A toy brand wants a small foldable camera quadcopter for teenagers and beginners. They fly it in the garden or a hall, watch its picture on a phone and carry it in a coat pocket or school bag. The buyer makes components on its own lines and tooling and will assemble the aircraft by hand. It therefore wants few kinds of fastener, and joints that open again for repair. This is a cheap product, so cost outranks performance.

The user opens and folds it without tools, changes the battery without tools and charges the battery outside the aircraft. The forward view is aimed by hand before take-off. A downward view helps it hold position. It hits walls and people's hands, lands hard and is used dry, at 0 to 40 °C. The clip-on blade guards in the box have a tongue 6.4 mm wide and 4.5 mm high, and one must fit at the outer end of each arm.

| Target | Value |
|---|---|
| Yearly volume | 200,000 |
| Take-off mass | 103 g |
| Hover time | 10 min (0.17 h) |
| Supply | 3.7 V nominal, about 26 W at full throttle |
| Thrust reserve | 1.5 times the weight, down to a nearly empty battery |
| Charging | from a 5 V USB lead, within 3 h |
| Open, rotors turning | at most 330 x 245 x 55 mm |
| Folded | at most 150 x 100 x 55 mm |
| Forward view | level to at least 40° down |
| Hard landing | 5 times its weight on one corner |
| Fall | 1 m onto carpet, nothing broken |
| Blocked rotor | power off within 0.5 s |
| Control and picture range | 50 m |

## Design

**Four arms beside one pocketable body**

The folded size decides the layout. Hover power falls as the rotors grow, so I want the largest discs that fit. With 114 mm between front and rear rotors, a 105 mm rotor leaves about 9 mm between tips. Each arm then reaches about 74 mm from its hinge to its rotor.

Folded along a body about 127 mm long, the front and rear arms overlap. Side by side on one level, they would add a pod of about 23 mm to each flank and take the width well past 100 mm. I stack them instead. The rear hinges sit low, at 5.7 mm above the floor, and the front ones at 26.2 mm. The rear arms fold forward first, through 97°, and the front arms fold back over them, through 112°. The blades hinge at their roots and lie back along the arms.

This fixes the height of a pod. The rear rotor head tops out at 24.0 mm and the front arm's underside is at 24.2 mm.

**Lifting it with cheap motors**

The pieces add up to an estimated 118 g, so each rotor lifts 0.29 N in hover. Momentum theory gives √(0.29 / (2 × 1.225 × 0.00866)) = 3.7 m/s of downwash, or 1.1 W. A small moulded rotor wastes nearly half its power, so I allow 1.9 W. At 6,600 rpm that is 2.7 mN·m.

Brushless motors would each need a three-phase drive, where a brushed one needs a single transistor. I take a 7 x 20 mm coreless brushed motor that runs at 62,000 rpm unloaded on 3.7 V. It gives 3.7 V / 6,490 rad/s = 0.57 mN·m per ampere. Driving the rotor directly would take 4.7 A and turn 0.6 Ω × 4.7² = 13 W into heat. With a 5:1 reduction at 90 % efficiency, hover takes 1.05 A and loses 0.7 W.

An upright motor fails on height. The 20 mm can, a wall above and below it and the 7.0 mm depth of the rotor need about 29 mm a level, or 58 mm for two. So the motor lies in the arm, and its 9-tooth nylon pinion drives a 45-tooth acetal crown wheel. The 1.5 mm steel shaft runs in two sintered bronze bushes. The crown wheel's hub takes the lift against the upper bush. Eight slots above each motor and five in the arm's cover let rotor wash through.

The motor's lasting 0.7 mN·m becomes 0.7 × 5 × 0.9 = 3.2 mN·m at the rotor. That covers hover, but not the roughly 4.4 mN·m of full throttle, which is for bursts. At the board's 3.9 A limit the rotor gets 9.9 mN·m to speed up.

The blades are polypropylene, which bends when it strikes something. They swing on moulded posts between two ABS plates, and one screw releases a pair. Diagonal rotors turn the same way, so there are two blade forms.

**Hinges that hold, and give way**

A rotor's reaction tries to turn its arm about the hinge, with up to 9.9 mN·m. A locking pin would hold that, but would pass a crash on to the arm. I use an acetal leaf, 0.8 mm thick on a 15.6 mm span, whose nose drops into notches in the arm's hub. Its stiffness is 48 × 2,700 × 0.28 / 15.6³ = 9.6 N/mm. Each notch lies 4.5° past its stop, so the leaf stays bent by about 0.3 mm and presses the arm home with 3 N. With friction, leaving the notch takes about 17 mN·m. The price is that acetal relaxes under constant bending, so the click will soften. A reaction toward the fold could then drop the aircraft on someone. So the front right and rear left rotors turn clockwise, seen from above, and the other two anticlockwise, which presses every arm onto its open stop. Folded, the blades then have their wider side to the body. Laid straight back they would run into it, so the rotor heads are turned outward, by 5° in front and 9° at the rear. That leaves about 1 mm.

Each hub turns on a spigot of the lower shell and in a collar of the top shell. In front, the motor's plug, 5.2 mm corner to corner, passes up through a 5.4 mm way in the hub. At the rear the leads leave downward through a slit in the spigot. So no motor lead has to be soldered in place.

A hard landing puts 5 × 0.118 × 9.81 = 5.8 N on one corner. Beside the hub, 69 mm from a rear foot, the neck's two side walls of 1.5 x 7 mm alone see 5.8 × 69 / 24.5 = 16 MPa. That is well under ABS's yield of about 40 MPa.

The rear pods stand on the floor themselves. The high front pods need legs, which fold inward and are held by a squeezed rubber ring. The foot's middle lies 4.8 mm inboard of the pivot, so a flat landing turns the leg with 28 mN·m, against an estimated 50 mN·m of friction.

**Body, battery and wires**

At 200,000 a year, injection moulding suits every plastic piece. ABS does for shells, arms and covers. It moulds at walls of about 1 mm, takes paint and holds tapping screws. The seam steps down from the front hinge deck to the rear one, so the arms are laid in from above and the top shell closes over them. Arms and covers are handed, which costs eight moulds. The lamp cover is opal polycarbonate.

The 1,200 mAh pouch cell has its own case, which slides in from the tail on two rails. Its latch is a tongue of the case's floor. Lifting the catch 0.7 mm off its sill takes about 5 N at the tab, pinched against the lid's lip. The battery plug sits in a tower of the lower shell, so the push of insertion bypasses the solder joints. A charger set to 0.5 A is built into the case.

The flight board lies above the front of the battery, with plugs for the motors, lamps and video. A bought Wi-Fi video module and the downward camera sit on a belly cover held by two screws. Their leads have loops, so the cover comes down for service. The nose camera turns on trunnions between two cheeks and stays put by rubber pads. Both antennas lie inside the plastic body.

Assembly starts with the power button, the nose camera and the belly in the open lower shell. Then come the finished arms, detents, flight board and plugs, then the lamps and top shell, the blades, and the battery last. All 36 screws are tapping screws, in three diameters.

**Against the brief**

- Volume: every moulded piece suits 200,000 a year. Cost: not costed.
- Mass: missed, at an estimated 118 g against 103 g. The shells are the place to save. With the arms and covers they weigh an estimated 47 g, and 17 g is over a third of that. How thin their walls can go and still survive the fall has to be worked out; a smaller cell must give the rest, as far as hover time and the 16 A peak allow.
- Hover time: to be tested. On paper, hover draws about 4.6 A with the electronics, so 80 % of 1.2 Ah lasts 12.5 min.
- Supply: 7.2 A × 3.7 V = 26.6 W on paper, about what is asked. The motors' share is an estimate, to be measured. All four motors speeding up together draw about 16 A for a moment.
- Thrust reserve: missed. I estimate 47 g a rotor at 3.7 V, or 1.6 times the weight, but 38 g at 3.2 V, or 1.3 times. Both are to be tested. The second needs 4 × 38 / 1.5 = 101 g, hence the 17 g.
- Charging: 1.2 Ah / 0.5 A = 2.4 h plus the final taper; to be tested.
- Open: met, 297 x 219 x 47.4 mm.
- Folded: met, about 133 x 92 x 47.4 mm.
- Forward view: met, level to 45° down.
- Downward view: the camera is there; how well it holds position is to be tested.
- Hard landing: the arm necks hold on paper; hinge collars and legs are to be tested. If a foot lands on its inner edge, the lever grows to 7.5 mm and the moment to 44 mN·m, close to the friction's 50, so a sideways slide may fold the leg. Floor friction of 0.2 is enough: 5.8 × (4.8 + 0.2 × 19.3) = 50 mN·m. The ring must grip harder or the leg lean less.
- Fall: to be tested. Arms and blades can give way.
- Walls and hands: not shown. Blade tips reach 46 m/s at full throttle, so strikes on a dummy finger and a wall must be tested before release.
- 0 to 40 °C: not shown. Plain polypropylene turns brittle near 0 °C, so the blades need an impact grade. Motor heat in hover has to be measured at 40 °C.
- Blocked rotor: to be tested. At half throttle a blocked motor may draw only 0.5 × 3.7 / 0.6 = 3.1 A, stay under the board's 3.9 A limit and overheat. So the board cuts power when a motor has drawn more than 3.1 A times the throttle for 0.3 s. That is half of what it draws blocked, while a free rotor takes 1.7 A at full throttle. Speeding up must not trip it.
- Range: to be tested.
- Guards: to be tested. The tongue fits a notch in each pod, 6.6 mm wide and 4.7 mm high. A lifted guard would bare the blades to fingers, so the pod roofs the notch, up to 1.6 mm thick. The notch is shallow, 1.5 mm in front of its two ribs, so the guard's own clip must still keep the tongue from tilting and sliding out.
- Repair: partly met. Screws open the shells, arms and blade mounts, but the battery lid is cemented, both cameras are glued in and each rotor hub is pressed on for good. Will whole batteries, arms and camera mounts do as spare parts?

Two clearances are thin. The rear rotor heads pass under the front arms with 0.2 mm, while hinge play lets a rotor move by about 0.7 mm, so they can brush during folding. With play in both arms, the front ones must sit more than 2 × 0.7 − 0.2 = 1.2 mm higher; the height limit leaves 7.6 mm. The belly clears the floor by 1.5 mm, which suits a hall better than long grass. So the garden stays open: the feet and legs must grow, or will the buyer accept a take-off mat?

The model that follows doesn't have the lighter shells, the smaller cell and the changes to arms, legs and blades yet, and its weight holds up its release.

design.py (build123d, millimetres) builds the pieces and their assembly, and ends with product, the parts list, where each made piece names the folder of its shop programs. Part 1 of 2:

FILE: design.py
"""Folding camera quadcopter. The nose points to -y and the aircraft's left side to +x; it stands with its arms open."""
import math
from functools import cache
from types import SimpleNamespace as Sizes

from build123d import *


WALL, THIN = 1.0, 0.95  # of the small mouldings; of arms, battery and ribs
SKIN, TUB = 0.95, 1.05  # of the shells; of the tub that they land on
DRAFT, FIT_DRAFT = 0.7, 0.6
PLAY = 0.1

# Tapping screws for plastics: shank, pilot hole, clearance hole, head, counterbore
TINY = Sizes(d=1.2, pilot=0.95, clear=1.4, head=2.3, sunk=2.55)
SMALL = Sizes(d=1.4, pilot=1.1, clear=1.6, head=2.7, sunk=3.0)
LARGE = Sizes(d=1.7, pilot=1.35, clear=1.9, head=3.2, sunk=3.5)

# Fuselage. Plans are the left half, nose to tail: x, y, corner radius
NOSE_Y, TAIL_Y, BELLY_Z = -66.7, 60, 1.5
FRONT_DECK, REAR_DECK, SHOULDER_Z = 26, 5.5, 19.5
CANOPY_PLAN = [(14, NOSE_Y, 1.5), (25, -56.2, 2), (29.7, -18.3, 1.5), (20, -4.8, 2), (19.3, 31, 60), (17.9, 51, 8), (15, TAIL_Y - 0.8, 2)]
CANOPY_PLAN_Z = 30
CANOPY_WALLS = (SKIN, 1.1, 1.1, 1.15, 1.15, 1.05, SKIN)  # at each corner: the flanks, which the hand grips, are the thickest
SHOULDER_PLAN = [(28.3, 34.2, 2.5), (29.4, 40, 10), (28.8, 47.5, 7), (22.8, 55.4, 8), (15.6, TAIL_Y, 3)]
SHOULDER_ROOT = (19.6, 31.7, 0)
BELLY_PLAN = [(16.2, -34.5, 2), (16.2, -11, 2), (20, -3.8, 0), SHOULDER_ROOT, *SHOULDER_PLAN]
BELLY_RAMP = ((-3, BELLY_Z), (-34.5, 5.8))
CHIN_PLAN, CHIN_Z = [(5, -64.7, 25), (14, -63.3, 3), (18.8, -56, 4), (18.8, -38, 0)], 27.5
CHIN_COLUMN = Sizes(x=13, y=-34.3, d=5, z=7)
# Canopy sections: y, crown of the sunken panel, x and z of its edge, x and z of the crest, fall of the cheek in degrees
CANOPY_ROWS = [
    (-70, 40.4, 12.6, 39.7, 14.9, 41.3, 8),
    (-58, 43.3, 12.9, 42.4, 15.3, 44.0, 9),
    (-46, 45.3, 13.3, 44.3, 15.6, 45.6, 10),
    (-34, 46.6, 13.7, 45.4, 15.8, 46.4, 11),
    (-22, 47.0, 14.0, 45.7, 15.9, 46.6, 13),
    (-10, 46.8, 14.1, 45.4, 15.8, 46.1, 20),
    (2, 46.2, 14.1, 44.7, 15.6, 45.2, 33),
    (14, 45.1, 14.0, 43.7, 15.4, 44.1, 38),
    (26, 43.8, 13.9, 42.5, 15.2, 42.8, 38),
    (38, 42.3, 13.8, 41.1, 15.0, 41.3, 38),
    (50, 40.6, 13.6, 39.5, 14.8, 39.6, 38),
    (62, 38.7, 13.4, 37.7, 14.6, 37.8, 38),
]
SPINE = Sizes(y0=-34, y1=2, share=1.2)  # the roof is thicker between the front hinges, and so are the shoulders over the rear ones
BLEND = Sizes(rim=0.6, shoulder=0.6, chin=1.2, ramp=6)
TAIL_SLOPE = ((50, 40), (TAIL_Y - 0.6, 20))
TAIL_CORNER = [(14.9, 49.6, 39.6), (18.3, 45.5, 37.4), (17.6, 52.8, 33.5)]  # the facet on each upper corner of the tail
# The seam between the shells, nose to tail: y, z
SEAM = [(-80, 35.4), (NOSE_Y + 0.2, 35.4), (-62.3, 31.4), (-53, 31.4), (-33, FRONT_DECK), (-3.2, FRONT_DECK), (-2, REAR_DECK), (75, REAR_DECK)]
SHELL_SCREWS = [(21.7, -34, 30.5), (17.9, 55, REAR_DECK)]  # x, y, z where the bosses meet

# Lamp cover and lamps
LAMP = Sizes(wall=1.1, band_top=39.8, top=42.6, back=-54.8, x=20.8, z=38.2, boss_x=9, boss_z=37.6, sink=2.2)
LAMP_RECESS = [(16.4, 35.3, 0.8), (19.3, 32.8, 1.5), (24, 34.2, 1), (24, 41.3, 1), (16.4, 40.3, 0.8)]
LAMP_STEP = [(18.2, 36.3, 0.8), (19.7, 34.8, 1.2), (24.3, 35.7, 0.5), (24.3, 41.6, 0.5), (18.2, 40.9, 0.5)]
LAMP_BOARD = Sizes(y=-54.4, half=23.3, z0=33.6, z1=41.2, t=0.6, slot_x=20.8)

# Arms, each in its own frame: origin under the rotor shaft, +x outward along the arm. Sizes are those of the left ones
FRONT = Sizes(
    name="Front", pod=(87, -57), base=24.2, heading=-26.5, hinge=(22.5, -21.5), deck=FRONT_DECK, fold=112,
    plan=[(-3, -5, 0), (-3, 5, 0), (-54, 5.5, 0), (-64, 5.6, 6), (-69, 7.5, 2.5), (-73, 7.7, 0), (-75.5, -1.3, 0), (-66.5, -5.5, 2)],
    top=(11.3, 12.9), roll=7, root=((-59.5, -5.5), (-54, 5.5)), ramp=(-56, -59), slit=241, splay=5)
REAR = Sizes(
    name="Rear", pod=(96, 57), base=0.8, heading=4.2, hinge=(23.5, 43), deck=REAR_DECK, fold=-97,
    plan=[(-3, -5, 0), (-3, 5, 0), (-60, 5, 0), (-71, 4.2, 3), (-77, -5.8, 0), (-71, -10, 0), (-64, -5.2, 4)],
    top=(11.5, 14.8), roll=-7, root=((-56, -5.2), (-60, 5)), ramp=(-51.5, -56), slit=255, splay=-9)
TOP_AT = (-8, -58)  # where an arm's two top heights are measured
ARM_SCREW_X = -38
NECK = Sizes(x=-55, wall=1.5, cover=-48.5)  # from x to the hub an arm's sides are thicker; where its cover ends
VENT = Sizes(x=-11.4, pitch=4, count=4, y=2.2, long=2.7, wide=1.5)
# A pod's top ring stands within its radius and its screw feet are a little wider
POD = Sizes(r=8.8, split=6.5, ledge=12, ring_r=8.45, top=14.6, well_r=6.7, rib_y=9.3, rib_d=2.9, foot_d=4.6, seat=4.6)
GUARD_SOCKET = Sizes(x=4.6, r=7.3, wide=6.6, back=9.4, floor=1.8, land=0.7, peak=1.6, cores=[(8.3, 4.9), (8.3, -4.9)])
# The hub turns on a spigot of the lower shell, and its own long spigot in a collar of the top shell. A motor's plug passes through the way
HINGE = Sizes(d=10, high=7, bore=7, spigot=7.3, long=5, way=5.4, play=0.12, lift=0.2, slit=2.2, tie=2.1)
# Each notch lies a little past its stop, so that the leaf presses the arm onto the stop with 3 N; it takes 17 mN m to leave it, and 40 to pass the crest
DETENT = Sizes(long=17.6, high=6.6, t=0.8, nose=0.8, span=15.6, gap=0.2, notch=0.7, past=4.5)

# Drive: coreless motor lying in the arm, pinion, crown wheel
MOTOR = Sizes(d=7, long=20, shaft=1, out=5, x=-9, z=6, cradles=(-13.4, -26.5), squeeze=0.08, outlets=(-15.5, -20, -24.5, -32, -44))
COVER_RIB = Sizes(y0=2.75, y1=3.8, top=3.3)  # carries the cover's half of the cradles from the pod to the screw
GEAR = Sizes(module=0.3, pinion=9, crown=45, shift=0.2, backlash=0.08, dedendum=1.35, inner=6.5, outer=7.35, face=3, x=-8.3)
BUSH = Sizes(d=3, long=2, low=1.4, high=9.8, tube=5.1, crush=0.06, end_play=0.05)
SHAFT = Sizes(d=1.5, tip_d=1.3, z0=1.3, step=12.9, z1=17.2)

# Rotor head, heights from its top face
ROTOR_TOP = 23.2
HUB = Sizes(long=18.8, wide=7, plate=1.9, gap=3.2, base=1.2, pivot=6, post=3, socket=0.9, stem=3.4, seat=1.4, boss=2.3)
# Blade sections: radius, y and z of the leading edge, y and z of the trailing edge, camber, thickness
BLADE_ROWS = [
    (10.5, -2.4, -3.0, 2.6, -4.3, 0.15, 1.3),
    (15, -5.7, -2.2, 6.9, -6.5, 0.8, 1.1),
    (16.8, -5.7, -2.2, 8.2, -6.8, 0.9, 0.9),
    (34, -4.8, -3.0, 6.1, -6.3, 0.7, 0.8),
    (51.6, -3.9, -3.9, 4.1, -5.8, 0.45, 0.8),
    (52.4, -3.2, -4.0, 3.4, -5.6, 0.35, 0.8),
]
BLADE = Sizes(eye=5.6, lug=15.8, taper=0.1, land=0.4, swing=(-126, 118), stow=92)
ROTOR_ANGLES = {"front left": -134.6, "front right": -57.5, "rear left": -82.5, "rear right": -106.3}

# Front legs: pivot in the arm's frame, turn of the leg's plane from the arm's, lean toward the fuselage
LEG = Sizes(at=(3.7, 1.6, -4.9), turn=18, lean=14, top=9.4, foot=8.2, deep=4, fold=76)
LEG_PIN = Sizes(d=4, long=3, eye=8, cord=1.5, groove=7.5, sunk=1.1, washer=6, washer_t=0.5)  # its friction ring is squeezed by a fifth

# Nose camera, about its tilt axis
CAMERA = Sizes(y=-50, z=14.2, wide=22, high=16.4, front=-8.4, bezel=2.8, back=6.8, drum=11, drum_x=13.6, pin=4, key=(1.6, 3.3), tilt=45, screw_x=7.4)
WINDOW = Sizes(wide=14.6, high=7.6)
CHEEK = Sizes(d=9.4, t=3.4, x=13.8, socket=2.3, peg=3, pad=1, squeezed=0.8)
MODULE = Sizes(side=8, base=3, barrel=6, long=3.4)  # camera modules

# Battery: pouch cell 102550 in a case that slides in at the tail
CELL = Sizes(t=10, wide=25, long=51, y=-5.5)
PACK = Sizes(wide=28, high=12.8, y0=-14, y1=60.5, z=11.5, pin_z=7, pin_x=2.5, play=0.25, headroom=0.15, sill=1.2, lead_in=0.5, vents=range(-2, 42, 4))
RAIL_X = 12.05  # inner face of the two rails
KEEPER = Sizes(x=11.85, y=(20, 24), guide=49)  # the ribs over the pack
RUNNER = Sizes(y0=-13, y1=7, deep=0.8, play=0.2)  # they run between the rails, and keep an upturned pack out of the mouth
LATCH = Sizes(wide=19, t=1.15, root=47.3, press=5.3, barb=0.8, gap=1.4)
GRIP = Sizes(wide=17, y=66, ridges=(62, 63.6, 65.2), high=0.4)  # the latch's tab and the lid's lip are pinched together
LIP = Sizes(t=1.1, deep=1, bond=0.05, runs=((-11.5, -1), (7, 20), (30, 46), (57.6, 58.6)))  # under the lid, on each side; it passes the cell's round edge
CHARGER = Sizes(x=12.95, y=52.4, long=25.9, wide=9.4, t=0.6, lamp=(-8.2, -3.2), leads=(-21.2, -3.2), pitch=2, ledges=3.3)  # its board, from the middle of the outer edge
PORT = Sizes(wide=7.5, high=2.5, deep=5, out=0.7)  # micro-USB B socket

# Boards, belly cover and button
BOARD = Sizes(z=29.5, t=0.8, half=14, ear=18.3, y0=-38.4, y1=17, ear_y=8, screws=[(8.5, -36), (16.3, 12.5)], antenna=(2.1, 15.2))
POST = Sizes(d=3.75, core=2, pilot=5, fence=19.6)  # the board's hollow rear posts, and the fence that keeps the motor leads off the battery
MOTOR_SOCKET = Sizes(pitch=2, ends=3.4, deep=3.6, high=5, plug=7, lip=0, x=10.4, y={"Front": -24.5, "Rear": 4})
SIGNAL_SOCKET = Sizes(pitch=1.25, ends=3, deep=3.2, high=4.2, plug=5.6, lip=0.5, lamp=(0, -35.6), video=(-10.6, -14.6))  # Molex PicoBlade
BATTERY_PLUG = Sizes(y=-17.5, deep=4.2, wide=9, pin=1.5, reach=6, play=0.05)
BARO = (-8, 13)
BUTTON = Sizes(y=-27, d=4, switch=5, guide=14, gap=0.3, click=0.25, sunk=0.3, dish=10, proud=0.9)  # sunk within the skin, proud of its dish
FLOOR_VENTS = (-11.5, -7.5, -3.5)
HATCH = Sizes(half=11.5, y0=1, y1=53, ledge=1, screws=(3.7, 50.3), cup=5, seat=4, camera_y=12.5, camera_z=5.7, vents=range(21, 46, 4))
VIDEO = Sizes(y=32.5, wide=20, long=26, z=5.8, pitch=6.4, screws=[(7.5, 28), (-7.5, 43)], antenna=8.3, pegs=(13, 9.5, 6))


def slope(degrees):
    return math.tan(math.radians(degrees))


def both_sides(half):
    return [*half, *((-x, y, r) for x, y, r in reversed(half))]


def oblong(x0, x1, y0, y1, r=0):
    return [(x0, y0, r), (x1, y0, r), (x1, y1, r), (x0, y1, r)]


def outline(corners, z=0, inset=0):
    """The wire through anticlockwise corners (x, y, radius), moved inward by inset."""
    spots, runs = [Vector(x, y, z) for x, y, _ in corners], []
    for k, (spot, (_, _, radius)) in enumerate(zip(spots, corners)):
        come, go = (spot - spots[k - 1]).normalized(), (spots[(k + 1) % len(spots)] - spot).normalized()
        inward = Vector(0, 0, 1).cross(come + go) / (1 + come.dot(go))
        spot, turn = spot + inward * inset, math.atan2(come.cross(go).Z, come.dot(go))
        if radius:
            radius = max(radius - math.copysign(1, turn) * inset, 0.2)
            leg, rise = radius * math.tan(abs(turn) / 2), radius * (1 / math.cos(turn / 2) - 1)
            runs.append((spot - come * leg, spot + (go - come).normalized() * rise, spot + go * leg))
        else:
            runs.append((spot,))
    edges = []
    for run, following in zip(runs, runs[1:] + runs[:1]):
        edges += [Edge.make_three_point_arc(*run)] if len(run) == 3 else []
        edges.append(Edge.make_line(run[-1], following[0]))
    return Wire(edges)


def prism(corners, z0, z1, draft=0, inset=0, at=None):
    """A plan drawn from z0 to z1, true to size at height at, and narrower upward by draft."""
    at = z0 if at is None else at
    if not draft:
        return Solid.extrude(Face(outline(corners, z0, inset)), (0, 0, z1 - z0))
    return Solid.make_loft([outline(corners, z, inset + (z - at) * slope(draft)) for z in (z0, z1)], ruled=True)


def peg(d, z0, z1, at=(0, 0), draft=0):
    """A round boss or core pin, d across at z0, narrowing toward z1 by draft."""
    plane, long = Plane((at[0], at[1], z0), x_dir=(1, 0, 0), z_dir=(0, 0, z1 - z0)), abs(z1 - z0)
    return Solid.make_cone(d / 2, d / 2 - long * slope(draft), long, plane) if draft else Solid.make_cylinder(d / 2, long, plane)


def block(x0, x1, y0, y1, z0, z1):
    return Solid.make_box(abs(x1 - x0), abs(y1 - y0), abs(z1 - z0), Plane((min(x0, x1), min(y0, y1), min(z0, z1))))


def rib(x0, x1, y0, y1, tip, root):
    """A drafted rib or slot, true to size at its tip and thicker toward its root."""
    return prism(oblong(*sorted((x0, x1)), *sorted((y0, y1))), *sorted((tip, root)), math.copysign(DRAFT, tip - root), at=tip)


def beyond(origin, normal, gap=0):
    """All that lies on the normal's side of a plane."""
    plane = Plane(origin, z_dir=normal).offset(gap)
    return Solid.make_box(400, 400, 200, plane.shift_origin(plane.from_local_coords((-200, -200, 0))))


def blended(points):
    """The face within points (u, v), or (u, v, radius) at a rounded corner."""
    return Face(outline([(*point, 0)[:3] for point in points]))


def across(points, plane, half=60):
    """A profile on a plane, drawn out to both sides of it."""
    return Solid.extrude(plane.offset(-half) * blended(points), plane.z_dir * 2 * half)


def turned(profile):
    """A profile of (radius, z) revolved about z."""
    return Solid.revolve(Plane.XZ * blended(profile), 360, Axis.Z)


def pair(solid):
    return [solid, solid.mirror(Plane.YZ)]


def pilot(screw, mouth, floor, at=(0, 0), draft=0):
    """A pilot hole with a lead-in. One that cores a long boss has draft, and is true to size 2 mm in."""
    way = math.copysign(1, floor - mouth)
    r, end = (screw.pilot / 2 + (2 - depth) * slope(draft) for depth in (0, abs(floor - mouth)))
    return Pos(*at[:2]) * turned([(0, mouth - way), (r + 0.2, mouth - way), (r + 0.2, mouth), (r, mouth + way * 0.2), (end, floor), (0, floor)])


def sunk_hole(screw, face, seat, top, at):
    """A counterbored hole that is entered from below."""
    wide = screw.sunk / 2 + (seat - face) * slope(DRAFT)
    return Pos(*at[:2]) * turned([(0, face), (wide, face), (screw.sunk / 2, seat), (screw.clear / 2, seat), (screw.clear / 2, top), (0, top)])


def arm_place(arm, side=1):
    return Pos(side * arm.pod[0], arm.pod[1], arm.base) * Rot(0, 0, arm.heading if side > 0 else 180 - arm.heading)


def spot(place, *point):
    return (place * Pos(*point)).position


def hinge_in_arm(arm):
    """The hinge's centre at the underside of the hub, in the arm's frame."""
    return spot(arm_place(arm).inverse(), *arm.hinge, arm.deck + HINGE.lift)


def neck_corner(arm, number, fold=0):
    """A corner of the left arm's plan as it lies in the fuselage."""
    centre = Vector(*arm.hinge, 0)
    there = spot(arm_place(arm), *arm.plan[number][:2], -arm.base) - centre
    there = centre + there.rotate(Axis.Z, fold)
    return there.X, there.Y


# ---------------------------------------------------------------- fuselage
def over_seam(drop=0):
    return across([*((y, z - drop * (1.45 if y < -60 else 1)) for y, z in SEAM), (SEAM[-1][0], 80), (SEAM[0][0], 80)], Plane.YZ)


def roof(drop):
    """All under the canopy's top: a sunken, crowned panel between two crests, and the cheeks that fall away from them."""
    wires = []
    for y, crown, edge_x, edge_z, crest_x, crest_z, fall in CANOPY_ROWS:
        steep = drop / math.cos(math.radians(fall))
        side = [(edge_x, edge_z - drop * 1.05), (crest_x - drop / 4, crest_z - drop * 1.25), (33, crest_z - steep - (33 - crest_x) * slope(fall)), (33, -5)]
        spots = [Vector(x, y, z) for x, z in side] + [Vector(-x, y, z) for x, z in reversed(side)]
        arch = Edge.make_three_point_arc(spots[-1], (0, y, crown - drop * (SPINE.share if SPINE.y0 <= y <= SPINE.y1 else 1)), spots[0])
        wires.append(Wire([*(Edge.make_line(a, b) for a, b in zip(spots, spots[1:])), arch]))
    return Solid.make_loft(wires)


@cache
def canopy(inset=0):
    """The top shell's outer body, or with an inset the room inside it."""
    (y0, z0), (y1, z1) = TAIL_SLOPE
    plan = [(x - inset * (wall / SKIN - 1), y, r) for (x, y, r), wall in zip(CANOPY_PLAN, CANOPY_WALLS)]
    shoulders = both_sides([(SHOULDER_ROOT[0] - 7, SHOULDER_ROOT[1] - 2, 0), *SHOULDER_PLAN])
    with BuildPart() as shoulder:
        add(prism(shoulders, 1 - inset, SHOULDER_Z - inset * SPINE.share, DRAFT, inset, REAR_DECK))
        if not inset:
            fillet(shoulder.edges().group_by(Axis.Z)[-1], BLEND.shoulder)
    with BuildPart() as body:
        add(roof(inset))
        add(prism(both_sides(plan), 2 - inset, 52, DRAFT, inset, CANOPY_PLAN_Z), mode=Mode.INTERSECT)
        if not inset:
            walls = [face for face in body.faces() if abs(face.normal_at().Z) < 0.1]
            rim = [edge for face in walls for edge in face.edges() if edge.bounding_box().min.Z > CANOPY_PLAN_Z]
            fillet([edge for edge in rim if abs(edge.center().X) > CANOPY_ROWS[2][4]], BLEND.rim)  # outside the crests
        add(beyond((0, y0, z0), (0, z0 - z1, y1 - y0), -inset), mode=Mode.SUBTRACT)
        crest, fore, aft = map(Vector, TAIL_CORNER)
        add(pair(beyond(crest, (fore - crest).cross(aft - crest), -inset)), mode=Mode.SUBTRACT)
        add(shoulder.part)
    return body.part


def arm_window(arm):
    """The notch that an arm's neck swings in; its ends are the stops."""
    if arm is FRONT:
        corners = [neck_corner(arm, -1), neck_corner(arm, 0), neck_corner(arm, 2, arm.fold), neck_corner(arm, 3, arm.fold)]
    else:
        corners = [(20.6, 29), (36, 29), (36, 57), neck_corner(arm, 3), neck_corner(arm, 4), (20.6, 42)]
    return prism([(x, y, 0) for x, y in corners], arm.deck - 0.5, arm.deck + HINGE.high + 2 * HINGE.lift, DRAFT, at=arm.deck + HINGE.lift)


def lamp_space(gap=0):
    """What the lamp cover takes of the nose."""
    band_x, top = CANOPY_PLAN[0][0] - gap, LAMP.band_top + gap
    front = across([(-35, 20), (35, 20), (35, 50), (band_x + 2, 50), (band_x + 1.6, LAMP.top), (band_x, top), (-band_x, top), (-band_x - 1.6, LAMP.top),
        (-band_x - 2, 50), (-35, 50)], Plane.XZ, 80)
    return (front & block(-40, 40, -80, LAMP.back + gap, 0, 60)) - prism(both_sides(CANOPY_PLAN), 10, 60, inset=LAMP.wall + gap)


def battery_mouth():
    return rib(-PACK.wide / 2 - 0.2, PACK.wide / 2 + 0.2, 52, 70, PACK.z + PACK.high + PACK.headroom, 0)


def spoke(arm, degrees, r0, r1, wide, tip, root):
    """A rib or slit that runs outward from an arm's hinge."""
    return Pos(*arm.hinge) * Rot(0, 0, degrees) * rib(r0, r1, -wide / 2, wide / 2, tip, root)


def upper_bearing(arm, top):
    """A collar round the hub's spigot, tied to the shell on the sides that lift and landing load. The inner tie also keeps the detent down."""
    (x, y), r = arm.hinge, (HINGE.spigot + HINGE.play) / 2
    tip = arm.deck + HINGE.lift + HINGE.high + PLAY
    taper, ties = (top - tip) * slope(FIT_DRAFT), tip + PLAY
    collar = Pos(x, y) * turned([(r + 0.3, tip), (r + THIN, tip), (r + THIN + taper, top), (r - taper, top), (r, tip + 0.3)])
    if arm is REAR:
        return [collar, spoke(arm, 180, r + 0.4, 5.7, THIN, ties, top - 0.5), spoke(arm, 0, r + 0.4, 6, 5.4, ties, top)]
    screw = Vector(SHELL_SCREWS[0][:2]) - Vector(x, y)
    bulkhead = rib(-1, x - 3.4, y + HINGE.tie - TUB / 2, y + HINGE.tie + TUB / 2, ties, top)
    arch = across([(-5, tip), (x - 6.2, tip), (x - 12, tip + 8, 3), (-5, tip + 8)], Plane.XZ)
    return [collar - spoke(arm, arm.slit, 0, 6, HINGE.slit, top + 1, tip - 1), bulkhead - arch, spoke(arm, -7, r + 0.4, 7, THIN, ties, top),
        spoke(arm, math.degrees(math.atan2(screw.Y, screw.X)), r + 0.4, screw.length - 1.2, TUB, ties, top)]


def battery_keepers():
    """Ribs over the battery: one guides it in from the mouth, and a ramped one keeps its front down."""
    x, (y0, y1), z = KEEPER.x, KEEPER.y, PACK.z + PACK.high + PACK.headroom
    ramp = beyond((0, y0 + 2, z), (0, 1.5, y0 + 2 - y1))
    return [rib(x, x + TUB, KEEPER.guide, TAIL_Y, z, 46), rib(x, x + TUB, y0, y1, z, 46) - ramp]


@cache
def make_top_shell():
    # Inner bosses and ribs
    inside = [*upper_bearing(FRONT, 47), *upper_bearing(REAR, SHOULDER_Z), *battery_keepers()]
    inside += [peg(3.6, z - 0.6, 47 if y < 50 else SHOULDER_Z - 0.5, (x, y), -0.5) for x, y, z in SHELL_SCREWS]
    x, y, z = SHELL_SCREWS[-1]
    inside.append(Pos(x, y) * Rot(0, 0, 57) * rib(0, 4, -1.7, 1.7, z + 0.2, SHOULDER_Z - 0.5))
    with BuildPart() as shell:
        add(canopy())
        add(canopy(SKIN), mode=Mode.SUBTRACT)
        add(over_seam(), mode=Mode.INTERSECT)
        add([copy for arm in (FRONT, REAR) for copy in pair(arm_window(arm))], mode=Mode.SUBTRACT)
        add(lamp_space(PLAY), mode=Mode.SUBTRACT)
        add(battery_mouth(), mode=Mode.SUBTRACT)
        add([copy & canopy(WALL / 2) for feature in inside for copy in pair(feature)])
        add([hole for x, y, z in SHELL_SCREWS for hole in pair(pilot(LARGE, z - 0.6, z + 12.8, (x, y), FIT_DRAFT))], mode=Mode.SUBTRACT)
    return shell.part


@cache
def belly(inset=0):
    """The lower shell's tub and chin, or with an inset the room inside them, both running up past the seam."""
    ((y0, z0), (y1, z1)), thinner = BELLY_RAMP, inset * SKIN / TUB
    with BuildPart() as chin:
        add(prism(both_sides(CHIN_PLAN), CHIN_Z + thinner, 40, -8, thinner, CHIN_Z + 1))
        if not inset:
            fillet([edge for edge in chin.edges().group_by(Axis.Z)[0] if edge.center().Y < CHIN_PLAN[-1][1] - 1], BLEND.chin)
    with BuildPart() as body:
        add(prism(both_sides(BELLY_PLAN), BELLY_Z + inset, 40, -DRAFT, inset, REAR_DECK))
        add(beyond((0, y0, z0), (0, z0 - z1, y1 - y0), -inset), mode=Mode.SUBTRACT)
        add(chin.part)
    return body.part


def lower_bearing(arm, floor):
    """Seat and spigot under an arm's hub, and two slotted posts for the ends of its detent. A rear arm's leads leave through a slit in its spigot."""
    (x, y), seat, r = arm.hinge, arm.deck + HINGE.lift - 0.05, (HINGE.bore - HINGE.play) / 2
    spigot = Pos(x, y) * turned([(r - 1.1, floor), (r + 0.7, floor), (r + 0.65, seat), (r, seat), (r - 0.02, seat + 2), (r - 0.3, seat + 2.3),
        (r - 1.02, seat + 2.3)])
    parts = [spigot - spoke(arm, arm.slit, 0, 6, HINGE.slit, floor - 1, seat + 3) if arm is REAR else spigot]
    back, ledge = x - HINGE.d / 2 - DETENT.gap - DETENT.t, arm.deck + HINGE.lift
    for way in (1, -1):
        near, far = y + way * DETENT.span / 2, y + way * (DETENT.long + PLAY) / 2
        post = rib(back - 0.95, back + 1.95, near, far + way * 0.95, ledge + 3, floor)
        lead_in = prism(oblong(back, back + 1, *sorted((y, far))), ledge + 2.6, ledge + 3.1, -35)
        parts.append(post - block(back, back + 1, y, far, ledge, ledge + 4) - lead_in)
    return parts


def battery_bay(floor):
    """One side of it: the rail from the sill to the stop, and the board's post with its tie and fence."""
    (x, y), top, side = BOARD.screws[-1], PACK.z - PLAY, PACK.wide / 2 + PACK.play + 0.15
    fence = prism([(side, y + 1, 0), (side + TUB, y + 1, 0), (side + TUB, POST.fence, 0), (side, POST.fence, 0.6)], floor, PACK.z + PACK.high, 0.5,
        at=PACK.z + PACK.high)
    return [rib(RAIL_X, RAIL_X + THIN, PACK.y0 - 0.5, TAIL_Y - 0.6, top, floor), fence, peg(POST.d, BOARD.z, floor, (x, y), -0.5),
        rib(RAIL_X + 0.5, x, y - THIN / 2, y + THIN / 2, top - 0.5, floor), block(x, x + 3, y - TUB / 2, y + TUB / 2, floor, REAR_DECK - 0.2),
        rib(11.4, 15.6, PACK.y0 - 1.25, PACK.y0 - 0.15, PACK.z + 3, floor)]


def plug_tower(floor):
    """The battery plug drops into it and bears on it both ways, so that the board takes no push or pull. Ribs tie it to the front wall and the stops."""
    half, deep, z = BATTERY_PLUG.wide / 2 + BATTERY_PLUG.play, BATTERY_PLUG.deep / 2 + BATTERY_PLUG.play, PACK.z + PACK.pin_z
    y0, y1, top, low = BATTERY_PLUG.y - deep, BATTERY_PLUG.y + deep, z + 3, PACK.z - 4
    plan, slot = oblong(-half, half, y0, y1), PACK.pin_x + 1.1
    room = [prism(plan, floor - 1, top + 1, -0.5, at=z - 2.5), prism(plan, top - 0.5, top + 0.1, -35), rib(-slot, slot, y1 - 1, y1 + 2, low, top + 1)]
    over_button = across([(-40, BUTTON.guide - 0.5), (BUTTON.y + 3.4, BUTTON.guide - 0.5), (y0 - 1, top - 1), (y0, top - 1), (y0, 40), (-40, 40)], Plane.YZ)
    return [prism(plan, floor, top, 0.5, -WALL, top) - room, rib(-THIN / 2, THIN / 2, BELLY_PLAN[0][1], y0 - 0.5, top, floor) - over_button,
        *pair(rib(half + 0.5, RAIL_X, PACK.y0 - 1.2, PACK.y0 - 0.25, low, floor))]


def hatch_plan():
    return oblong(-HATCH.half, HATCH.half, HATCH.y0, HATCH.y1, 2)


def chin_column(inset=0):
    """One of the two half-round columns behind the camera, or with an inset its hollow."""
    r = CHIN_COLUMN.d / 2 - inset
    return Pos(CHIN_COLUMN.x, CHIN_COLUMN.y, CHIN_COLUMN.z + inset) * turned([(0, 0), (1.2 - inset / 2, 0), (r - 0.3, 1.5 - inset / 2), (r, 20), (0, 20)])


def button_dish(grown=0):
    """The finger's hollow round the power button."""
    r, floor = BUTTON.dish / 2 + 1.5 * grown, button_face() + BUTTON.proud + grown
    return Pos(0, BUTTON.y) * turned([(0, floor - 3 - grown), (r + 0.6, floor - 3 - grown), (r - 1.6 - grown, floor), (0, floor)])


def button_face():
    return belly_height(BUTTON.y - BUTTON.d / 2) + BUTTON.sunk


def belly_height(y):
    (y0, z0), (y1, z1) = BELLY_RAMP
    return z0 + max(y0 - y, 0) * (z1 - z0) / (y0 - y1)


@cache
def make_lower_shell():
    floor, cheek_x, ledge = BELLY_Z + WALL / 2, CHEEK.x + CHEEK.t / 2, BELLY_Z + WALL
    front_boss, rear_post = BOARD.screws
    with BuildPart() as shell:
        add(prism(both_sides(CANOPY_PLAN), 20, 40) & block(-40, 40, -80, -3.6, 0, 50) & over_seam(SKIN))
        add([belly(), *pair(chin_column())])
        add([over_seam(), belly(TUB), *pair(chin_column(THIN))], mode=Mode.SUBTRACT)
        # Inner bosses and ribs
        inside = lower_bearing(FRONT, FRONT_DECK - 0.5) + lower_bearing(REAR, floor)
        inside += [part & belly(WALL / 2) for part in battery_bay(floor - 0.2)]
        front, rear = (peg(5.6, z, z - (5 if y < 0 else 3.5), (x, y), -DRAFT) for x, y, z in SHELL_SCREWS)
        inside += [front & over_seam(WALL / 2), rear, peg(3.2, BOARD.z, FRONT_DECK - 1, front_boss, -0.5) & over_seam(WALL / 2)]
        inside += [rib(17.6, 18.65, 21.4, 22.6, REAR_DECK + 2, floor), block(18, 19.2, 21.4, 22.6, floor, REAR_DECK)]  # tab that lines up the seam
        inside += [block(LAMP_BOARD.slot_x - 0.5, LAMP_BOARD.slot_x + 0.5, LAMP_BOARD.y - 1.1, LAMP_BOARD.y + 1.9, 31, LAMP_BOARD.z0 + 1.5) - block(0, 30,
            LAMP_BOARD.y - PLAY, LAMP_BOARD.y + LAMP_BOARD.t + PLAY, LAMP_BOARD.z0, 40)]
        add([copy for feature in inside for copy in pair(feature)])
        add([part & belly(WALL / 2) for part in [*plug_tower(floor), button_dish(WALL), peg(BUTTON.d + 2.2, BUTTON.guide, floor, (0, BUTTON.y), -DRAFT)]])
        # The sill that the latch catches on, with a lead-in and a notch for each runner
        sill = rib(-PACK.wide / 2 + 0.1, PACK.wide / 2 - 0.1, TAIL_Y - PACK.sill, TAIL_Y - 0.08, PACK.z - PLAY, floor) & belly()
        add(sill - beyond((0, TAIL_Y - 0.5, PACK.z - PLAY), (0, 1, 1)))
        add(pair(block(RAIL_X - THIN - 2 * RUNNER.play, RAIL_X, TAIL_Y - 2, TAIL_Y, PACK.z - RUNNER.deep - 0.3, PACK.z)), mode=Mode.SUBTRACT)
        # The belly cover bears on a ledge all round, which carries a cup and boss for each of its screws
        add(block(-RAIL_X - 0.5, RAIL_X + 0.5, HATCH.y0 - 0.8, HATCH.y1 + 0.8, floor, ledge + 1.15))
        add(prism(hatch_plan(), 0, ledge + 2, inset=HATCH.ledge), mode=Mode.SUBTRACT)
        for y in HATCH.screws:
            add([peg(HATCH.cup + 2.2, floor, HATCH.seat + WALL, (0, y)), peg(3.2, HATCH.seat, HATCH.seat + 3.4, (0, y))])
            add([peg(HATCH.cup + 2 * PLAY, floor, HATCH.seat, (0, y)), pilot(SMALL, HATCH.seat, HATCH.seat + 4, (0, y))], mode=Mode.SUBTRACT)
        add(prism(hatch_plan(), 0, ledge), mode=Mode.SUBTRACT)
        holes = [pilot(SMALL, BOARD.z, BOARD.z - POST.pilot - 0.5, at) for at in BOARD.screws] + [peg(POST.core, BOARD.z - POST.pilot, 0, rear_post, -0.5)]
        holes += [sunk_hole(LARGE, z - 6, z - 1.6, z, (x, y)) + peg(3.75, z - 0.6, z + 1, (x, y)) for x, y, z in SHELL_SCREWS]
        holes += [peg(SMALL.clear, CHIN_Z - 1, CHIN_Z + SKIN, (cheek_x, CAMERA.y + y)) for y in (-CHEEK.peg, 0, CHEEK.peg)]
        add([copy for hole in holes for copy in pair(hole)], mode=Mode.SUBTRACT)
        add([button_dish(), peg(BUTTON.d + 0.25, BUTTON.guide + 0.1, 0, (0, BUTTON.y), -0.5)], mode=Mode.SUBTRACT)
        add([block(-10, 10, y - 1.1, y + 1.1, 0, belly_height(y) + 2) for y in FLOOR_VENTS], mode=Mode.SUBTRACT)  # air for the boards
        add(block(-4, 4, -41, -39.4, 24, 30), mode=Mode.SUBTRACT)  # way for the camera's flat cable
    return shell.part


def to_front(solid):
    """A solid drawn with its plan as the front view (x, z) and its z running toward the nose."""
    return Plane.XZ * solid


def lamp_facet():
    """The plane of the nose's left corner."""
    (x0, y0, _), (x1, y1, _) = CANOPY_PLAN[:2]
    return (x0, y0, 0), (y1 - y0, x0 - x1, 0)


def lamp_recess(grown=0):
    return to_front(prism(LAMP_RECESS, 56 - grown, 68, -3, -grown, 62)) & beyond(*lamp_facet(), -LAMP.sink - grown)


@cache
def make_lamp_cover():
    facet = lamp_facet()
    lamp_at = (LAMP.x, LAMP.z)
    with BuildPart() as cover:
        add(prism(both_sides(CANOPY_PLAN), 25, LAMP.top, inset=0.1) & lamp_space() & over_seam())
        add(pair((lamp_recess(1) - beyond(*facet, -0.6)) & prism(both_sides(CANOPY_PLAN), 25, LAMP.top, inset=0.3) & over_seam(-0.1)))
        add(pair(lamp_recess()), mode=Mode.SUBTRACT)
        add(pair((to_front(prism(LAMP_STEP, 55.5, 68, 3, at=58)) & beyond(*facet, -LAMP.sink - 0.5)) - beyond(*facet, 0.6 - LAMP.sink)))
        add(pair(to_front(peg(6.6, 55.5, 58.3, lamp_at, 16)) & beyond(*facet, -LAMP.sink - 0.5) & to_front(prism(LAMP_RECESS, 50, 68, inset=-0.4))))
        add(pair(to_front(peg(3.2, 54, 66, lamp_at))), mode=Mode.SUBTRACT)
        add(pair(to_front(peg(4.1, 53, 55.6, lamp_at))), mode=Mode.SUBTRACT)
        # Bosses for the lamp board
        add(pair(to_front(peg(3.2, -LAMP_BOARD.y, -NOSE_Y - 0.7, (LAMP.boss_x, LAMP.boss_z), -0.5))))
        add(pair(to_front(pilot(SMALL, -LAMP_BOARD.y, 4.5 - LAMP_BOARD.y, (LAMP.boss_x, LAMP.boss_z)))), mode=Mode.SUBTRACT)
    return cover.part


@cache
def make_belly_cover():
    top, side, rim = BELLY_Z + WALL, MODULE.side / 2 + PLAY, HATCH.camera_z + 1.3
    with BuildPart() as cover:
        add(prism(hatch_plan(), BELLY_Z, top, inset=PLAY))
        add([block(-5.5, 5.5, y - 1.1, y + 1.1, 0, 5) for y in HATCH.vents], mode=Mode.SUBTRACT)
        add([peg(HATCH.cup, top, HATCH.seat, (0, y)) for y in HATCH.screws])
        add([sunk_hole(SMALL, 1, HATCH.seat - WALL, 5, (0, y)) for y in HATCH.screws], mode=Mode.SUBTRACT)
        add([peg(3.2, top, VIDEO.z, at) for at in VIDEO.screws])
        add([pilot(SMALL, VIDEO.z, BELLY_Z + 0.6, at) for at in VIDEO.screws], mode=Mode.SUBTRACT)
        add([peg(1.4, top, top + 2.5, (VIDEO.antenna - (-1) ** k, y)) for k, y in enumerate(VIDEO.pegs)])  # the antenna is woven between them
        with Locations((0, HATCH.camera_y)):  # the lens stays 0.8 within the skin
            add(peg(MODULE.barrel + 2.5, HATCH.camera_z, top, draft=-0.5))
            add([Rot(0, 0, turn) * rib(3.5, side + 1.1, -1.2, 1.2, rim, top) for turn in range(0, 360, 90)])
            add(block(-side, side, -side, side, HATCH.camera_z, rim), mode=Mode.SUBTRACT)
            add(peg(MODULE.barrel + 0.3, HATCH.camera_z, 0, draft=-0.5), mode=Mode.SUBTRACT)
    return cover.part


@cache
def make_power_button():
    r, top, collar = BUTTON.d / 2, BOARD.z - BUTTON.switch - BUTTON.gap, BUTTON.guide
    low = button_face()
    with BuildPart() as button:
        add(turned([(0, low), (r - 0.5, low), (r - 0.1, low + 0.4), (r, collar), (r + 1, collar), (r + 1, collar + 1), (r - 0.3, collar + 1), (r - 0.5, top),
            (0, top)]))
    return button.part


# ---------------------------------------------------------------- camera
def key_way():
    """The room that the housing's key sweeps, from upright to the end of the tilt."""
    tipped = lambda y, z, share=1: tuple(Vector(y, z).rotate(Axis.Z, CAMERA.tilt * share))[:2]
    half, reach = CAMERA.key[0] / 2, CAMERA.key[1] + 0.25
    return across([(half, 0), (half, reach), tipped(0, reach + 0.2, 0.5), tipped(-half, reach), tipped(-half, 0)], Plane.YZ, CHEEK.socket)


def camera_front(r=1.6):
    return oblong(-CAMERA.wide / 2, CAMERA.wide / 2, -CAMERA.high / 2, CAMERA.high / 2, r)


@cache
def make_camera_housing():
    mouth, side = -CAMERA.front - CAMERA.bezel, MODULE.side / 2 + PLAY
    pin_end = CHEEK.x + CHEEK.socket - CHEEK.squeezed
    with BuildPart() as housing:
        add(to_front(prism(camera_front(2.2), 0, mouth, DRAFT, 0.3)))
        add(to_front(prism(camera_front(2.2), -CAMERA.back, 0, -4, 0.3, 0)))
        add(pair(Plane.YZ * turned([(0, 9.5), (CAMERA.drum / 2, 9.5), (CAMERA.drum / 2, CAMERA.drum_x - 0.5), (CAMERA.drum / 2 - 0.4, CAMERA.drum_x - 0.1),
            (CAMERA.pin / 2, CAMERA.drum_x), (CAMERA.pin / 2, pin_end - 0.3), (CAMERA.pin / 2 - 0.3, pin_end), (0, pin_end)])))
        add(block(CAMERA.drum_x - 0.5, pin_end - 0.1, -CAMERA.key[0] / 2, CAMERA.key[0] / 2, 0, CAMERA.key[1]))  # key that ends the tilt
        add(to_front(prism(camera_front(2.2), WALL - CAMERA.back, mouth + 1, -2.2, 1.35, mouth)), mode=Mode.SUBTRACT)
        add(pair(to_front(rib(10.8, 12.3, -2.9, 2.9, 3.2, -CAMERA.back))), mode=Mode.SUBTRACT)  # the drums are cored from behind
        # Pedestal of the camera module and screw bosses
        add([to_front(rib(x - 0.6, x + 0.6, -side - 1.2, side + 1.2, 0.4, 0.5 - CAMERA.back)) for x in (-2.5, 2.5)])
        add([to_front(block(x - 0.6, x + 0.6, z, z + math.copysign(1.2, z), 0, 2.6)) for x in (-2.5, 2.5) for z in (-side, side)])
        add(pair(to_front(peg(5, mouth - 3.6, 0.5 - CAMERA.back, (CAMERA.screw_x, 0), -0.5))))
        add(pair(to_front(sunk_hole(SMALL, -CAMERA.back - 1, mouth - 4.6, mouth, (CAMERA.screw_x, 0)))), mode=Mode.SUBTRACT)
        add(block(-3.5, 3.5, CAMERA.back - 2, CAMERA.back + 1, 5.3, 6.3) - block(-9, 9, 0, CAMERA.back - WALL - 0.01, 0, 9), mode=Mode.SUBTRACT)
    return housing.part


@cache
def make_camera_face():
    mouth = -CAMERA.front - CAMERA.bezel
    with BuildPart() as face:
        add(to_front(prism(camera_front(2.2), mouth, mouth + WALL, inset=1.2)))
        add(to_front(prism(camera_front(2.2), mouth - 1, mouth, inset=1.45) - prism(camera_front(2.2), 0, 9, inset=2.4)))
        add(pair(to_front(peg(3.2, mouth - 3.6, mouth, (CAMERA.screw_x, 0), -0.5))))
        add(pair(to_front(pilot(SMALL, mouth - 3.6, mouth, (CAMERA.screw_x, 0)))), mode=Mode.SUBTRACT)
        add(to_front(peg(MODULE.barrel + 0.2, 0, 9)), mode=Mode.SUBTRACT)
    return face.part


@cache
def make_camera_bezel():
    mouth, front = -CAMERA.front - CAMERA.bezel, -CAMERA.front
    window = oblong(-WINDOW.wide / 2, WINDOW.wide / 2, -WINDOW.high / 2, WINDOW.high / 2, 1)
    with BuildPart() as bezel:
        add(to_front(Solid.make_loft([outline(camera_front(), mouth), outline(camera_front(), mouth + 1.5), outline(oblong(-9, 9, -5.6, 5.6, 1.2), front)],
            ruled=True)))
        add(to_front(prism(camera_front(2.2), mouth - 1, mouth + WALL, inset=1.15)), mode=Mode.SUBTRACT)
        add(to_front(prism(window, mouth, front + 1, -18, at=mouth + WALL)), mode=Mode.SUBTRACT)
    return bezel.part


def cheek_pocket():
    return Plane.YZ * prism(oblong(-2.3, 2.3, 4.8, 7.7, 0.5), 0, CHEEK.t - 0.4 - WALL, 1)


@cache
def make_camera_cheek():
    """Built about the tilt axis, its inner face on x = 0."""
    top, r = CHIN_Z - CAMERA.z, CHEEK.d / 2
    with BuildPart() as cheek:
        add(Plane.YZ * turned([(0, 0), (r, 0), (r, CHEEK.t - 0.4), (r - 0.4, CHEEK.t), (0, CHEEK.t)]))
        add(Plane.YZ * prism([(-3, 0, 0), (3, 0, 0), (4.4, top, 0), (-4.4, top, 0)], 0, CHEEK.t - 0.4))
        # Pegs, socket, stops and a pocket
        add([peg(SMALL.clear - PLAY, top, top + 0.8, (CHEEK.t / 2, y)) for y in (-CHEEK.peg, CHEEK.peg)])
        add(pilot(SMALL, top, top - 4.6, (CHEEK.t / 2, 0)), mode=Mode.SUBTRACT)
        add(Plane.YZ * peg(CAMERA.pin + 0.15, -1, CHEEK.socket), mode=Mode.SUBTRACT)
        add([key_way(), cheek_pocket()], mode=Mode.SUBTRACT)
    return cheek.part


# ---------------------------------------------------------------- battery
CHARGER_Z = PACK.high - THIN - PORT.high - CHARGER.t


def pack_plan():
    return oblong(-PACK.wide / 2, PACK.wide / 2, PACK.y0, PACK.y1, 1.8)


def socket_notch():
    return rib(-3.8, 3.8, PACK.y0 - 1, PACK.y0 + 1.5, PACK.pin_z - 2.5, PACK.high)


def latch_slit():
    return rib(LATCH.wide / 2, LATCH.wide / 2 + 1, LATCH.root, PACK.y1 + 1, -0.1, PACK.high)


def port_notch():
    half = PORT.wide / 2 + PLAY
    return block(CHARGER.x - 0.5, CHARGER.x + 2, CHARGER.y - half, CHARGER.y + half, PACK.high - THIN - PORT.high - PLAY, PACK.high)


def pack_vents(z):
    return [block(-10, 10, y - 1.1, y + 1.1, z - 0.1, z + THIN + 0.1) for y in PACK.vents]


def grip(z0, z1, face):
    """A lip beyond the pack's end from z0 to z1, with ridges on its face."""
    way = 1 if face == z1 else -1
    ridges = [across([(y - 0.6, face - way * 0.1), (y + 0.6, face - way * 0.1), (y + 0.25, face + way * GRIP.high), (y - 0.25, face + way * GRIP.high)],
        Plane.YZ, GRIP.wide / 2 - 1.5) for y in GRIP.ridges]
    return [prism([(-GRIP.wide / 2, PACK.y1 - 0.6, 0), (GRIP.wide / 2, PACK.y1 - 0.6, 0), (GRIP.wide / 2, GRIP.y, 1.5), (-GRIP.wide / 2, GRIP.y, 1.5)], z0, z1),
        *ridges]


@cache
def make_battery_case():
    """Built with its floor on z = 0."""
    top, tongue, catch = PACK.high - THIN, LATCH.wide / 2, TAIL_Y - PACK.sill - PACK.play
    behind, rib_top = PACK.y0 + 6.1, PACK.pin_z + 1
    runner = [(RUNNER.y0, 0.1), (RUNNER.y0 + 1.5, -RUNNER.deep), (RUNNER.y1 - 3, -RUNNER.deep), (RUNNER.y1, 0.1)]
    with BuildPart() as case:
        add(prism(pack_plan(), 0, top, -0.5, at=top))
        add(beyond((0, PACK.y0 + PACK.lead_in + 0.1, 0), (0, -1, -1)), mode=Mode.SUBTRACT)
        add(prism(pack_plan(), THIN, top + 1, -0.5, THIN, top), mode=Mode.SUBTRACT)
        add(pair(Pos(RAIL_X - RUNNER.play - THIN / 2) * across(runner, Plane.YZ, THIN / 2)))
        add([rib(-13.3, 13.3, CELL.y + CELL.long + 0.6, CELL.y + CELL.long + 1.55, 3.5, 0.5)])
        # Ribs round and under the socket; those behind it take the push of the plug, and the front wall its pull
        add(pair(rib(4.6, 5.55, PACK.y0 + 0.5, behind + THIN, rib_top, 0.5) + rib(3.5, 5, behind, behind + THIN, rib_top, 0.5)))
        add([rib(-0.5, 0.5, behind, CELL.y - 0.2, rib_top, 0.5), *pair(rib(2, 2 + THIN, PACK.y0 + 0.5, behind - 0.3, PACK.pin_z - 2.5, 0.5))])
        # Ledges for the charge board
        add([ledge for y in (CHARGER.y - CHARGER.ledges, CHARGER.y + CHARGER.ledges)
            for ledge in pair(rib(11.8, 13.3, y - THIN / 2, y + THIN / 2, CHARGER_Z, 0.5))])
        add([socket_notch(), port_notch(), *pack_vents(0)], mode=Mode.SUBTRACT)
        # The latch is a tongue of the floor; it carries the middle of the end wall, which the lid stops, and the thumb tab
        add([block(-tongue - 0.5, tongue + 0.5, LATCH.root - 0.5, PACK.y1 - 0.5, 0.5, LATCH.t), *grip(0, LATCH.t, 0)])
        add(pair(latch_slit()), mode=Mode.SUBTRACT)
        add(block(-tongue - 0.5, tongue + 0.5, PACK.y1 - 2, PACK.y1 + 1, top - LATCH.gap, top + 1), mode=Mode.SUBTRACT)
        add(across([(catch - 2.6, 0.1), (catch - 2.6, 0), (catch - 0.4, -LATCH.barb), (catch, -LATCH.barb), (catch, 0.1)], Plane.YZ, tongue - 1))
    return case.part


@cache
def make_battery_lid():
    """Cemented with solvent, on the case's rim and on a lip that laps each side wall."""
    top, side, over_socket = PACK.high - THIN, PACK.wide / 2 - THIN - LIP.bond, PACK.pin_z + 2.55
    far, half, (lamp_x, lamp_y) = CHARGER.x - CHARGER.long + 0.3, CHARGER.wide / 2 + PLAY, CHARGER.lamp
    with BuildPart() as lid:
        add([prism(pack_plan(), top, PACK.high), *grip(top, PACK.high, PACK.high)])
        add(beyond((0, PACK.y0 + PACK.lead_in, PACK.high), (0, -1, 1)), mode=Mode.SUBTRACT)
        lip = [(side - LIP.t, top), (side - LIP.t, top - LIP.deep), (side - 0.3, top - LIP.deep), (side, top - LIP.deep + 0.3), (side, top)]
        add([copy for y0, y1 in LIP.runs for copy in pair(Pos(0, (y0 + y1) / 2) * across(lip, Plane.XZ, (y1 - y0) / 2))])
        # A tab closes the socket's notch, and two ribs keep the socket down over its whole length
        add([block(-3.7, 3.7, PACK.y0, PACK.y0 + 1.1, over_socket, top), *pair(block(2, 3.1, PACK.y0 + 0.5, PACK.y0 + 5.8, over_socket, top))])
        # A fork keeps the charge board's far end on its ledges; the lid itself holds the charge socket down
        fork = rib(far, far + 1.1, CHARGER.y - half - THIN, CHARGER.y + half + THIN, CHARGER_Z - 0.2, top)
        add(fork - block(far - 1, far + 2, CHARGER.y - half, CHARGER.y + half, 0, CHARGER_Z + CHARGER.t + 0.05))
        add([block(-7, 3, y - 0.8, y + 0.8, top - 0.1, PACK.high + 0.1) for y in (CHARGER.y - 2, CHARGER.y + 2)], mode=Mode.SUBTRACT)  # the charger's air
        add([*pack_vents(top), peg(1.4, top - 1, PACK.high + 1, (CHARGER.x + lamp_x, CHARGER.y + lamp_y))], mode=Mode.SUBTRACT)
    return lid.part


# ---------------------------------------------------------------- arms
def under_arm(arm):
    """All below an arm's underside, which ramps up to the neck."""
    neck = hinge_in_arm(arm).Z
    return across([(30, 0), (arm.ramp[0], 0, BLEND.ramp), (arm.ramp[1], neck), (-100, neck), (-100, -20), (30, -20)], Plane.XZ)


def beam(arm, inset=0):
    """An arm's outer body, or with an inset the channel inside it: a tall beam with a leaning top, and a low neck."""
    neck, ((x0, y0), (x1, y1)) = hinge_in_arm(arm).Z, arm.root
    rise = (arm.top[1] - arm.top[0]) / (TOP_AT[1] - TOP_AT[0])
    end = Vector(y0 - y1, x1 - x0, 0).normalized() + Vector(0, 0, 0.55)
    step = beyond((x0, y0, arm.top[1]), end, -inset) & block(-120, 0, -40, 40, neck + HINGE.high - inset, 40)
    return prism(arm.plan, -1 - inset, 20, DRAFT, inset, neck) - beyond((TOP_AT[0], 0, arm.top[0]), (-rise, -slope(arm.roll), 1), -inset) - step


def edge_break(arm, side):
    """The small chamfer along one top edge of an arm."""
    root_x, root_y = arm.root[side > 0]
    ends = []
    for x, y in ((TOP_AT[0], side * 5), (root_x, root_y)):
        z = arm.top[0] + (arm.top[1] - arm.top[0]) * (x - TOP_AT[0]) / (TOP_AT[1] - TOP_AT[0]) + y * slope(arm.roll)
        ends.append(Vector(x, y - side * (z - hinge_in_arm(arm).Z) * slope(DRAFT), z))
    return beyond(ends[0], (ends[0] - ends[1]).cross(Vector(0, side, -1)) * side, -0.3)


def neck_walls(arm):
    """What thickens the neck's sides, and two small ribs that the cover's end lies on."""
    thick = [rib(-120, NECK.x, -40, 40, -1, 21), rib(NECK.cover + 0.2, NECK.cover + 1.3, -40, 40, WALL, 21)]
    return [part - prism(arm.plan, -2, 22, DRAFT, NECK.wall, hinge_in_arm(arm).Z) for part in thick]


def bush_seat(z0, z1):
    """A bore with six crush ribs."""
    grip = (BUSH.d - BUSH.crush) / 2
    return peg(BUSH.d + PLAY, z0, z1) - [Rot(0, 0, turn) * peg(0.8, z0, z1, (grip + 0.4, 0)) for turn in range(0, 360, 60)]

def neck_way(arm):
    """The middle of the neck, which the motor leads pass on their way to the hub."""
    return Vector(arm.plan[-1][0] + 0.5, 0, hinge_in_arm(arm).Z)


def pod_ribs():
    return [(0, POD.rib_y), (0, -POD.rib_y)]


def along_motor(d, x0, x1):
    return Pos(0, 0, MOTOR.z) * (Plane.YZ * peg(d, x0, x1))


def motor_grip():
    """The bore of the cradles: arm and cover each have half of it, and the cover's screws draw them onto the can with about 9 N."""
    return along_motor(MOTOR.d - MOTOR.squeeze, -40, 0)


def arm_vents():
    slot = oblong(-VENT.long / 2, VENT.long / 2, -VENT.wide / 2, VENT.wide / 2, VENT.wide / 2 - 0.05)
    return [Pos(VENT.x - k * VENT.pitch, y) * prism(slot, 9.8, 16) for k in range(VENT.count) for y in (-VENT.y, VENT.y)]


@cache
def left_arm(name):
    arm = FRONT if name == "Front" else REAR
    hub, r, roof_z = hinge_in_arm(arm), HINGE.d / 2, POD.ledge - 0.8
    way_in, top, spigot_tip = neck_way(arm) - hub, HINGE.high + HINGE.long, HINGE.spigot / 2 - HINGE.long * slope(FIT_DRAFT)
    half, end = GUARD_SOCKET.wide / 2 + 1, GUARD_SOCKET.x + GUARD_SOCKET.r
    peak = [(0, -half, 0), (end, -half, 3), (end, half, 3), (0, half, 0)]  # it roofs the notch for the blade guard
    with BuildPart() as body:
        add(beam(arm))
        add([edge_break(arm, side) for side in (1, -1)], mode=Mode.SUBTRACT)
        add([under_arm(arm), peg(2 * (POD.r + PLAY), POD.split, -2, draft=-DRAFT)], mode=Mode.SUBTRACT)
        add(turned([(0, POD.split), (POD.r, POD.split), (POD.r - 0.08, POD.ledge - 0.3), (POD.ring_r, POD.ledge), (POD.ring_r - 0.05, POD.top, 1.3), (0, POD.top)]))
        add([Pos(*at) * turned([(0, POD.split - 0.8), (POD.rib_d / 2, POD.split - 0.8), (POD.rib_d / 2 - 0.06, POD.ledge + 0.4, 0.7), (0, POD.ledge + 0.4)])
            for at in pod_ribs()])
        add([prism(peak, POD.split, POD.split + GUARD_SOCKET.land), prism(peak, POD.split + GUARD_SOCKET.land, POD.split + GUARD_SOCKET.peak, 35)])
        add(Pos(hub) * turned([(0, 0), (r, 0), (r - 0.07, HINGE.high), (HINGE.spigot / 2, HINGE.high), (spigot_tip, top - 0.4), (spigot_tip - 0.3, top), (0, top)]))
        add(peg(2 * POD.well_r, POD.ledge + 0.2, POD.top + 1), mode=Mode.SUBTRACT)
        # The inside
        add(beam(arm, THIN) - neck_walls(arm) - peg(HINGE.d - 0.4, -5, 20, (hub.X, hub.Y)), mode=Mode.SUBTRACT)
        add(peg(2 * (POD.r - THIN), POD.split, roof_z, draft=DRAFT), mode=Mode.SUBTRACT)
        add(Pos(hub) * turned([(0, -1), (HINGE.bore / 2 + 0.3, -1), (HINGE.bore / 2 + 0.3, 0), (HINGE.bore / 2, 0.3),
            (HINGE.bore / 2 - 0.06, HINGE.high - WALL), (HINGE.way / 2 + 0.06, HINGE.high - WALL), (HINGE.way / 2, top), (0, top)]),
            mode=Mode.SUBTRACT)
        add(Pos(hub) * Rot(0, 0, math.degrees(math.atan2(way_in.Y, way_in.X))) * rib(2, r + 0.5, -1.5, 1.5, HINGE.high - WALL - 0.05, -1), mode=Mode.SUBTRACT)
        past = math.copysign(DETENT.past, arm.fold)
        for fold in (-past, arm.fold + past):  # notches for the detent, open and folded
            notch = [(r - DETENT.notch, 0, 0), (r + 1 - DETENT.notch, -1.2, 0), (r + 1 - DETENT.notch, 1.2, 0)]
            add(Pos(hub) * Rot(0, 0, 180 - arm.heading - fold) * prism(notch, -0.1, HINGE.high + 0.1, -0.5), mode=Mode.SUBTRACT)
        rear = MOTOR.x - MOTOR.long - 0.05
        ribs = [rib(x - 0.46, x + 0.46, -4.4, 4.4, MOTOR.z, 16) - motor_grip() for x in MOTOR.cradles]
        ribs += [rib(rear - 1.05, rear - 0.1, -4.4, 4.4, MOTOR.z + 2, 16), rib(MOTOR.x + 0.1, MOTOR.x + 1.05, -4.4, 4.4, MOTOR.z + 2, 16),
            peg(3.2, 2.3, 16, (ARM_SCREW_X, 0), -0.5)]
        add([part & beam(arm, WALL / 2) for part in ribs])
        add(peg(BUSH.tube, BUSH.high + PLAY, BUSH.high + BUSH.long + 0.7))
        add([bush_seat(BUSH.high, BUSH.high + BUSH.long), peg(SHAFT.d + 0.5, 0, 20)], mode=Mode.SUBTRACT)
        add([pilot(SMALL, 2.3, arm.top[0], (ARM_SCREW_X, 0), FIT_DRAFT), *(pilot(TINY, POD.split - 0.8, 9.4, at) for at in pod_ribs())], mode=Mode.SUBTRACT)
        add([vent - along_motor(MOTOR.d, -40, 0) for vent in arm_vents()], mode=Mode.SUBTRACT)
    return body.part


def leg_plane():
    """In the arm's frame: origin on the leg's pivot at the leg's back, +y along the pivot toward the tail."""
    return Pos(*LEG.at) * Rot(0, 0, LEG.turn)


def leg_bore():
    """The bore of a leg's lug, and the washer's seat behind it."""
    return to_front(peg(LEG_PIN.d + 0.2, -40, 0) + peg(LEG_PIN.washer + 0.4, -40, -LEG_PIN.long))


def motor_notch():
    return rib(-12, -5, -3.9, 3.9, COVER_RIB.top + 0.5, POD.split + 1)


@cache
def left_cover(name):
    arm = FRONT if name == "Front" else REAR
    socket = GUARD_SOCKET
    nose = [(-1, -POD.r + 0.6, 0), (socket.x + socket.r, -socket.r + 0.1, socket.r - 0.6), (socket.x + socket.r, socket.r - 0.1, socket.r - 0.6),
        (-1, POD.r - 0.6, 0)]
    with BuildPart() as cover:
        add(peg(2 * POD.r, POD.split, 0, draft=DRAFT))
        add(prism(nose, 0, POD.split, -DRAFT, at=POD.split))
        add([peg(POD.foot_d, POD.split, 0, at, DRAFT) for at in pod_ribs()])
        add(rib(socket.back, 14, -socket.wide / 2, socket.wide / 2, socket.floor, POD.split + 1), mode=Mode.SUBTRACT)
        add([rib(socket.back - 0.5, socket.back + 1, y - 0.48, y + 0.48, POD.split - 0.4, socket.floor - 0.3) for y in (-1.4, 1.4)])
        # The underside and the inside
        add(peg(2 * (POD.r - THIN), POD.split + 0.1, WALL, draft=DRAFT) - [peg(POD.foot_d - 0.02, 7, -1, at, -DRAFT) for at in pod_ribs()], mode=Mode.SUBTRACT)
        add([motor_notch(), *(peg(1.6, 0, POD.split - WALL, at, 1) for at in socket.cores)], mode=Mode.SUBTRACT)
        add(prism(arm.plan, 0, WALL, inset=THIN + 0.15) & block(NECK.cover, 0, -20, 20, -1, 2))
        add([rib(ARM_SCREW_X - 1.2, 1.3 - POD.r, way * COVER_RIB.y0, way * COVER_RIB.y1, COVER_RIB.top, 0.5) for way in (1, -1)])
        add([rib(x - 0.5, x + 0.5, -3.6, 3.6, MOTOR.z - 1.6, 0.5) - motor_grip() for x in MOTOR.cradles])
        add(block(ARM_SCREW_X - 1, ARM_SCREW_X + 1, -COVER_RIB.y0 - 0.3, COVER_RIB.y0 + 0.3, 0.5, 2.3))
        add([block(x - 0.7, x + 0.7, -2.7, 2.7, -1, 2) for x in MOTOR.outlets], mode=Mode.SUBTRACT)  # the motor's air leaves here
        add([peg(BUSH.tube, 0.5, BUSH.low + BUSH.long - PLAY, draft=DRAFT), peg(5, 0.5, 2.3, (ARM_SCREW_X, 0))])
        add([bush_seat(BUSH.low, BUSH.low + BUSH.long), peg(SHAFT.d + 0.5, WALL, 9)], mode=Mode.SUBTRACT)
        add(sunk_hole(SMALL, -1, 1.3, 3, (ARM_SCREW_X, 0)), mode=Mode.SUBTRACT)
        add([sunk_hole(TINY, -1, POD.seat, 6, at) + peg(POD.rib_d + PLAY, POD.split - 0.8, 8, at) for at in pod_ribs()], mode=Mode.SUBTRACT)
        if arm is FRONT:
            r, top = LEG_PIN.eye / 2, 0.5 - LEG.at[2]
            lug = [(-r - 0.2, top, 0), (-r, -r, r - 0.2), (r, -r, r - 0.2), (r + 0.2, top, 0)]
            wedge = across([(PLAY + 0.04, -r), (LEG_PIN.long + 0.05, -r), (LEG_PIN.long + 0.25, top), (PLAY - 0.05, top)], Plane.YZ, 5)
            add(leg_plane() * ((to_front(prism(lug, -5, 0)) & wedge) - leg_bore()))
        else:
            add(turned([(3, 0.2), (3.2, -arm.base), (4.2, -arm.base), (4.4, 0.2)]))  # foot
    return cover.part


def handed(part, side):
    with BuildPart() as piece:
        add(part)
        if side < 0:
            mirror(about=Plane.XZ, mode=Mode.REPLACE)
    return piece.part


def make_front_left_arm():
    return handed(left_arm("Front"), 1)


def make_front_right_arm():
    return handed(left_arm("Front"), -1)


def make_rear_left_arm():
    return handed(left_arm("Rear"), 1)


def make_rear_right_arm():
    return handed(left_arm("Rear"), -1)
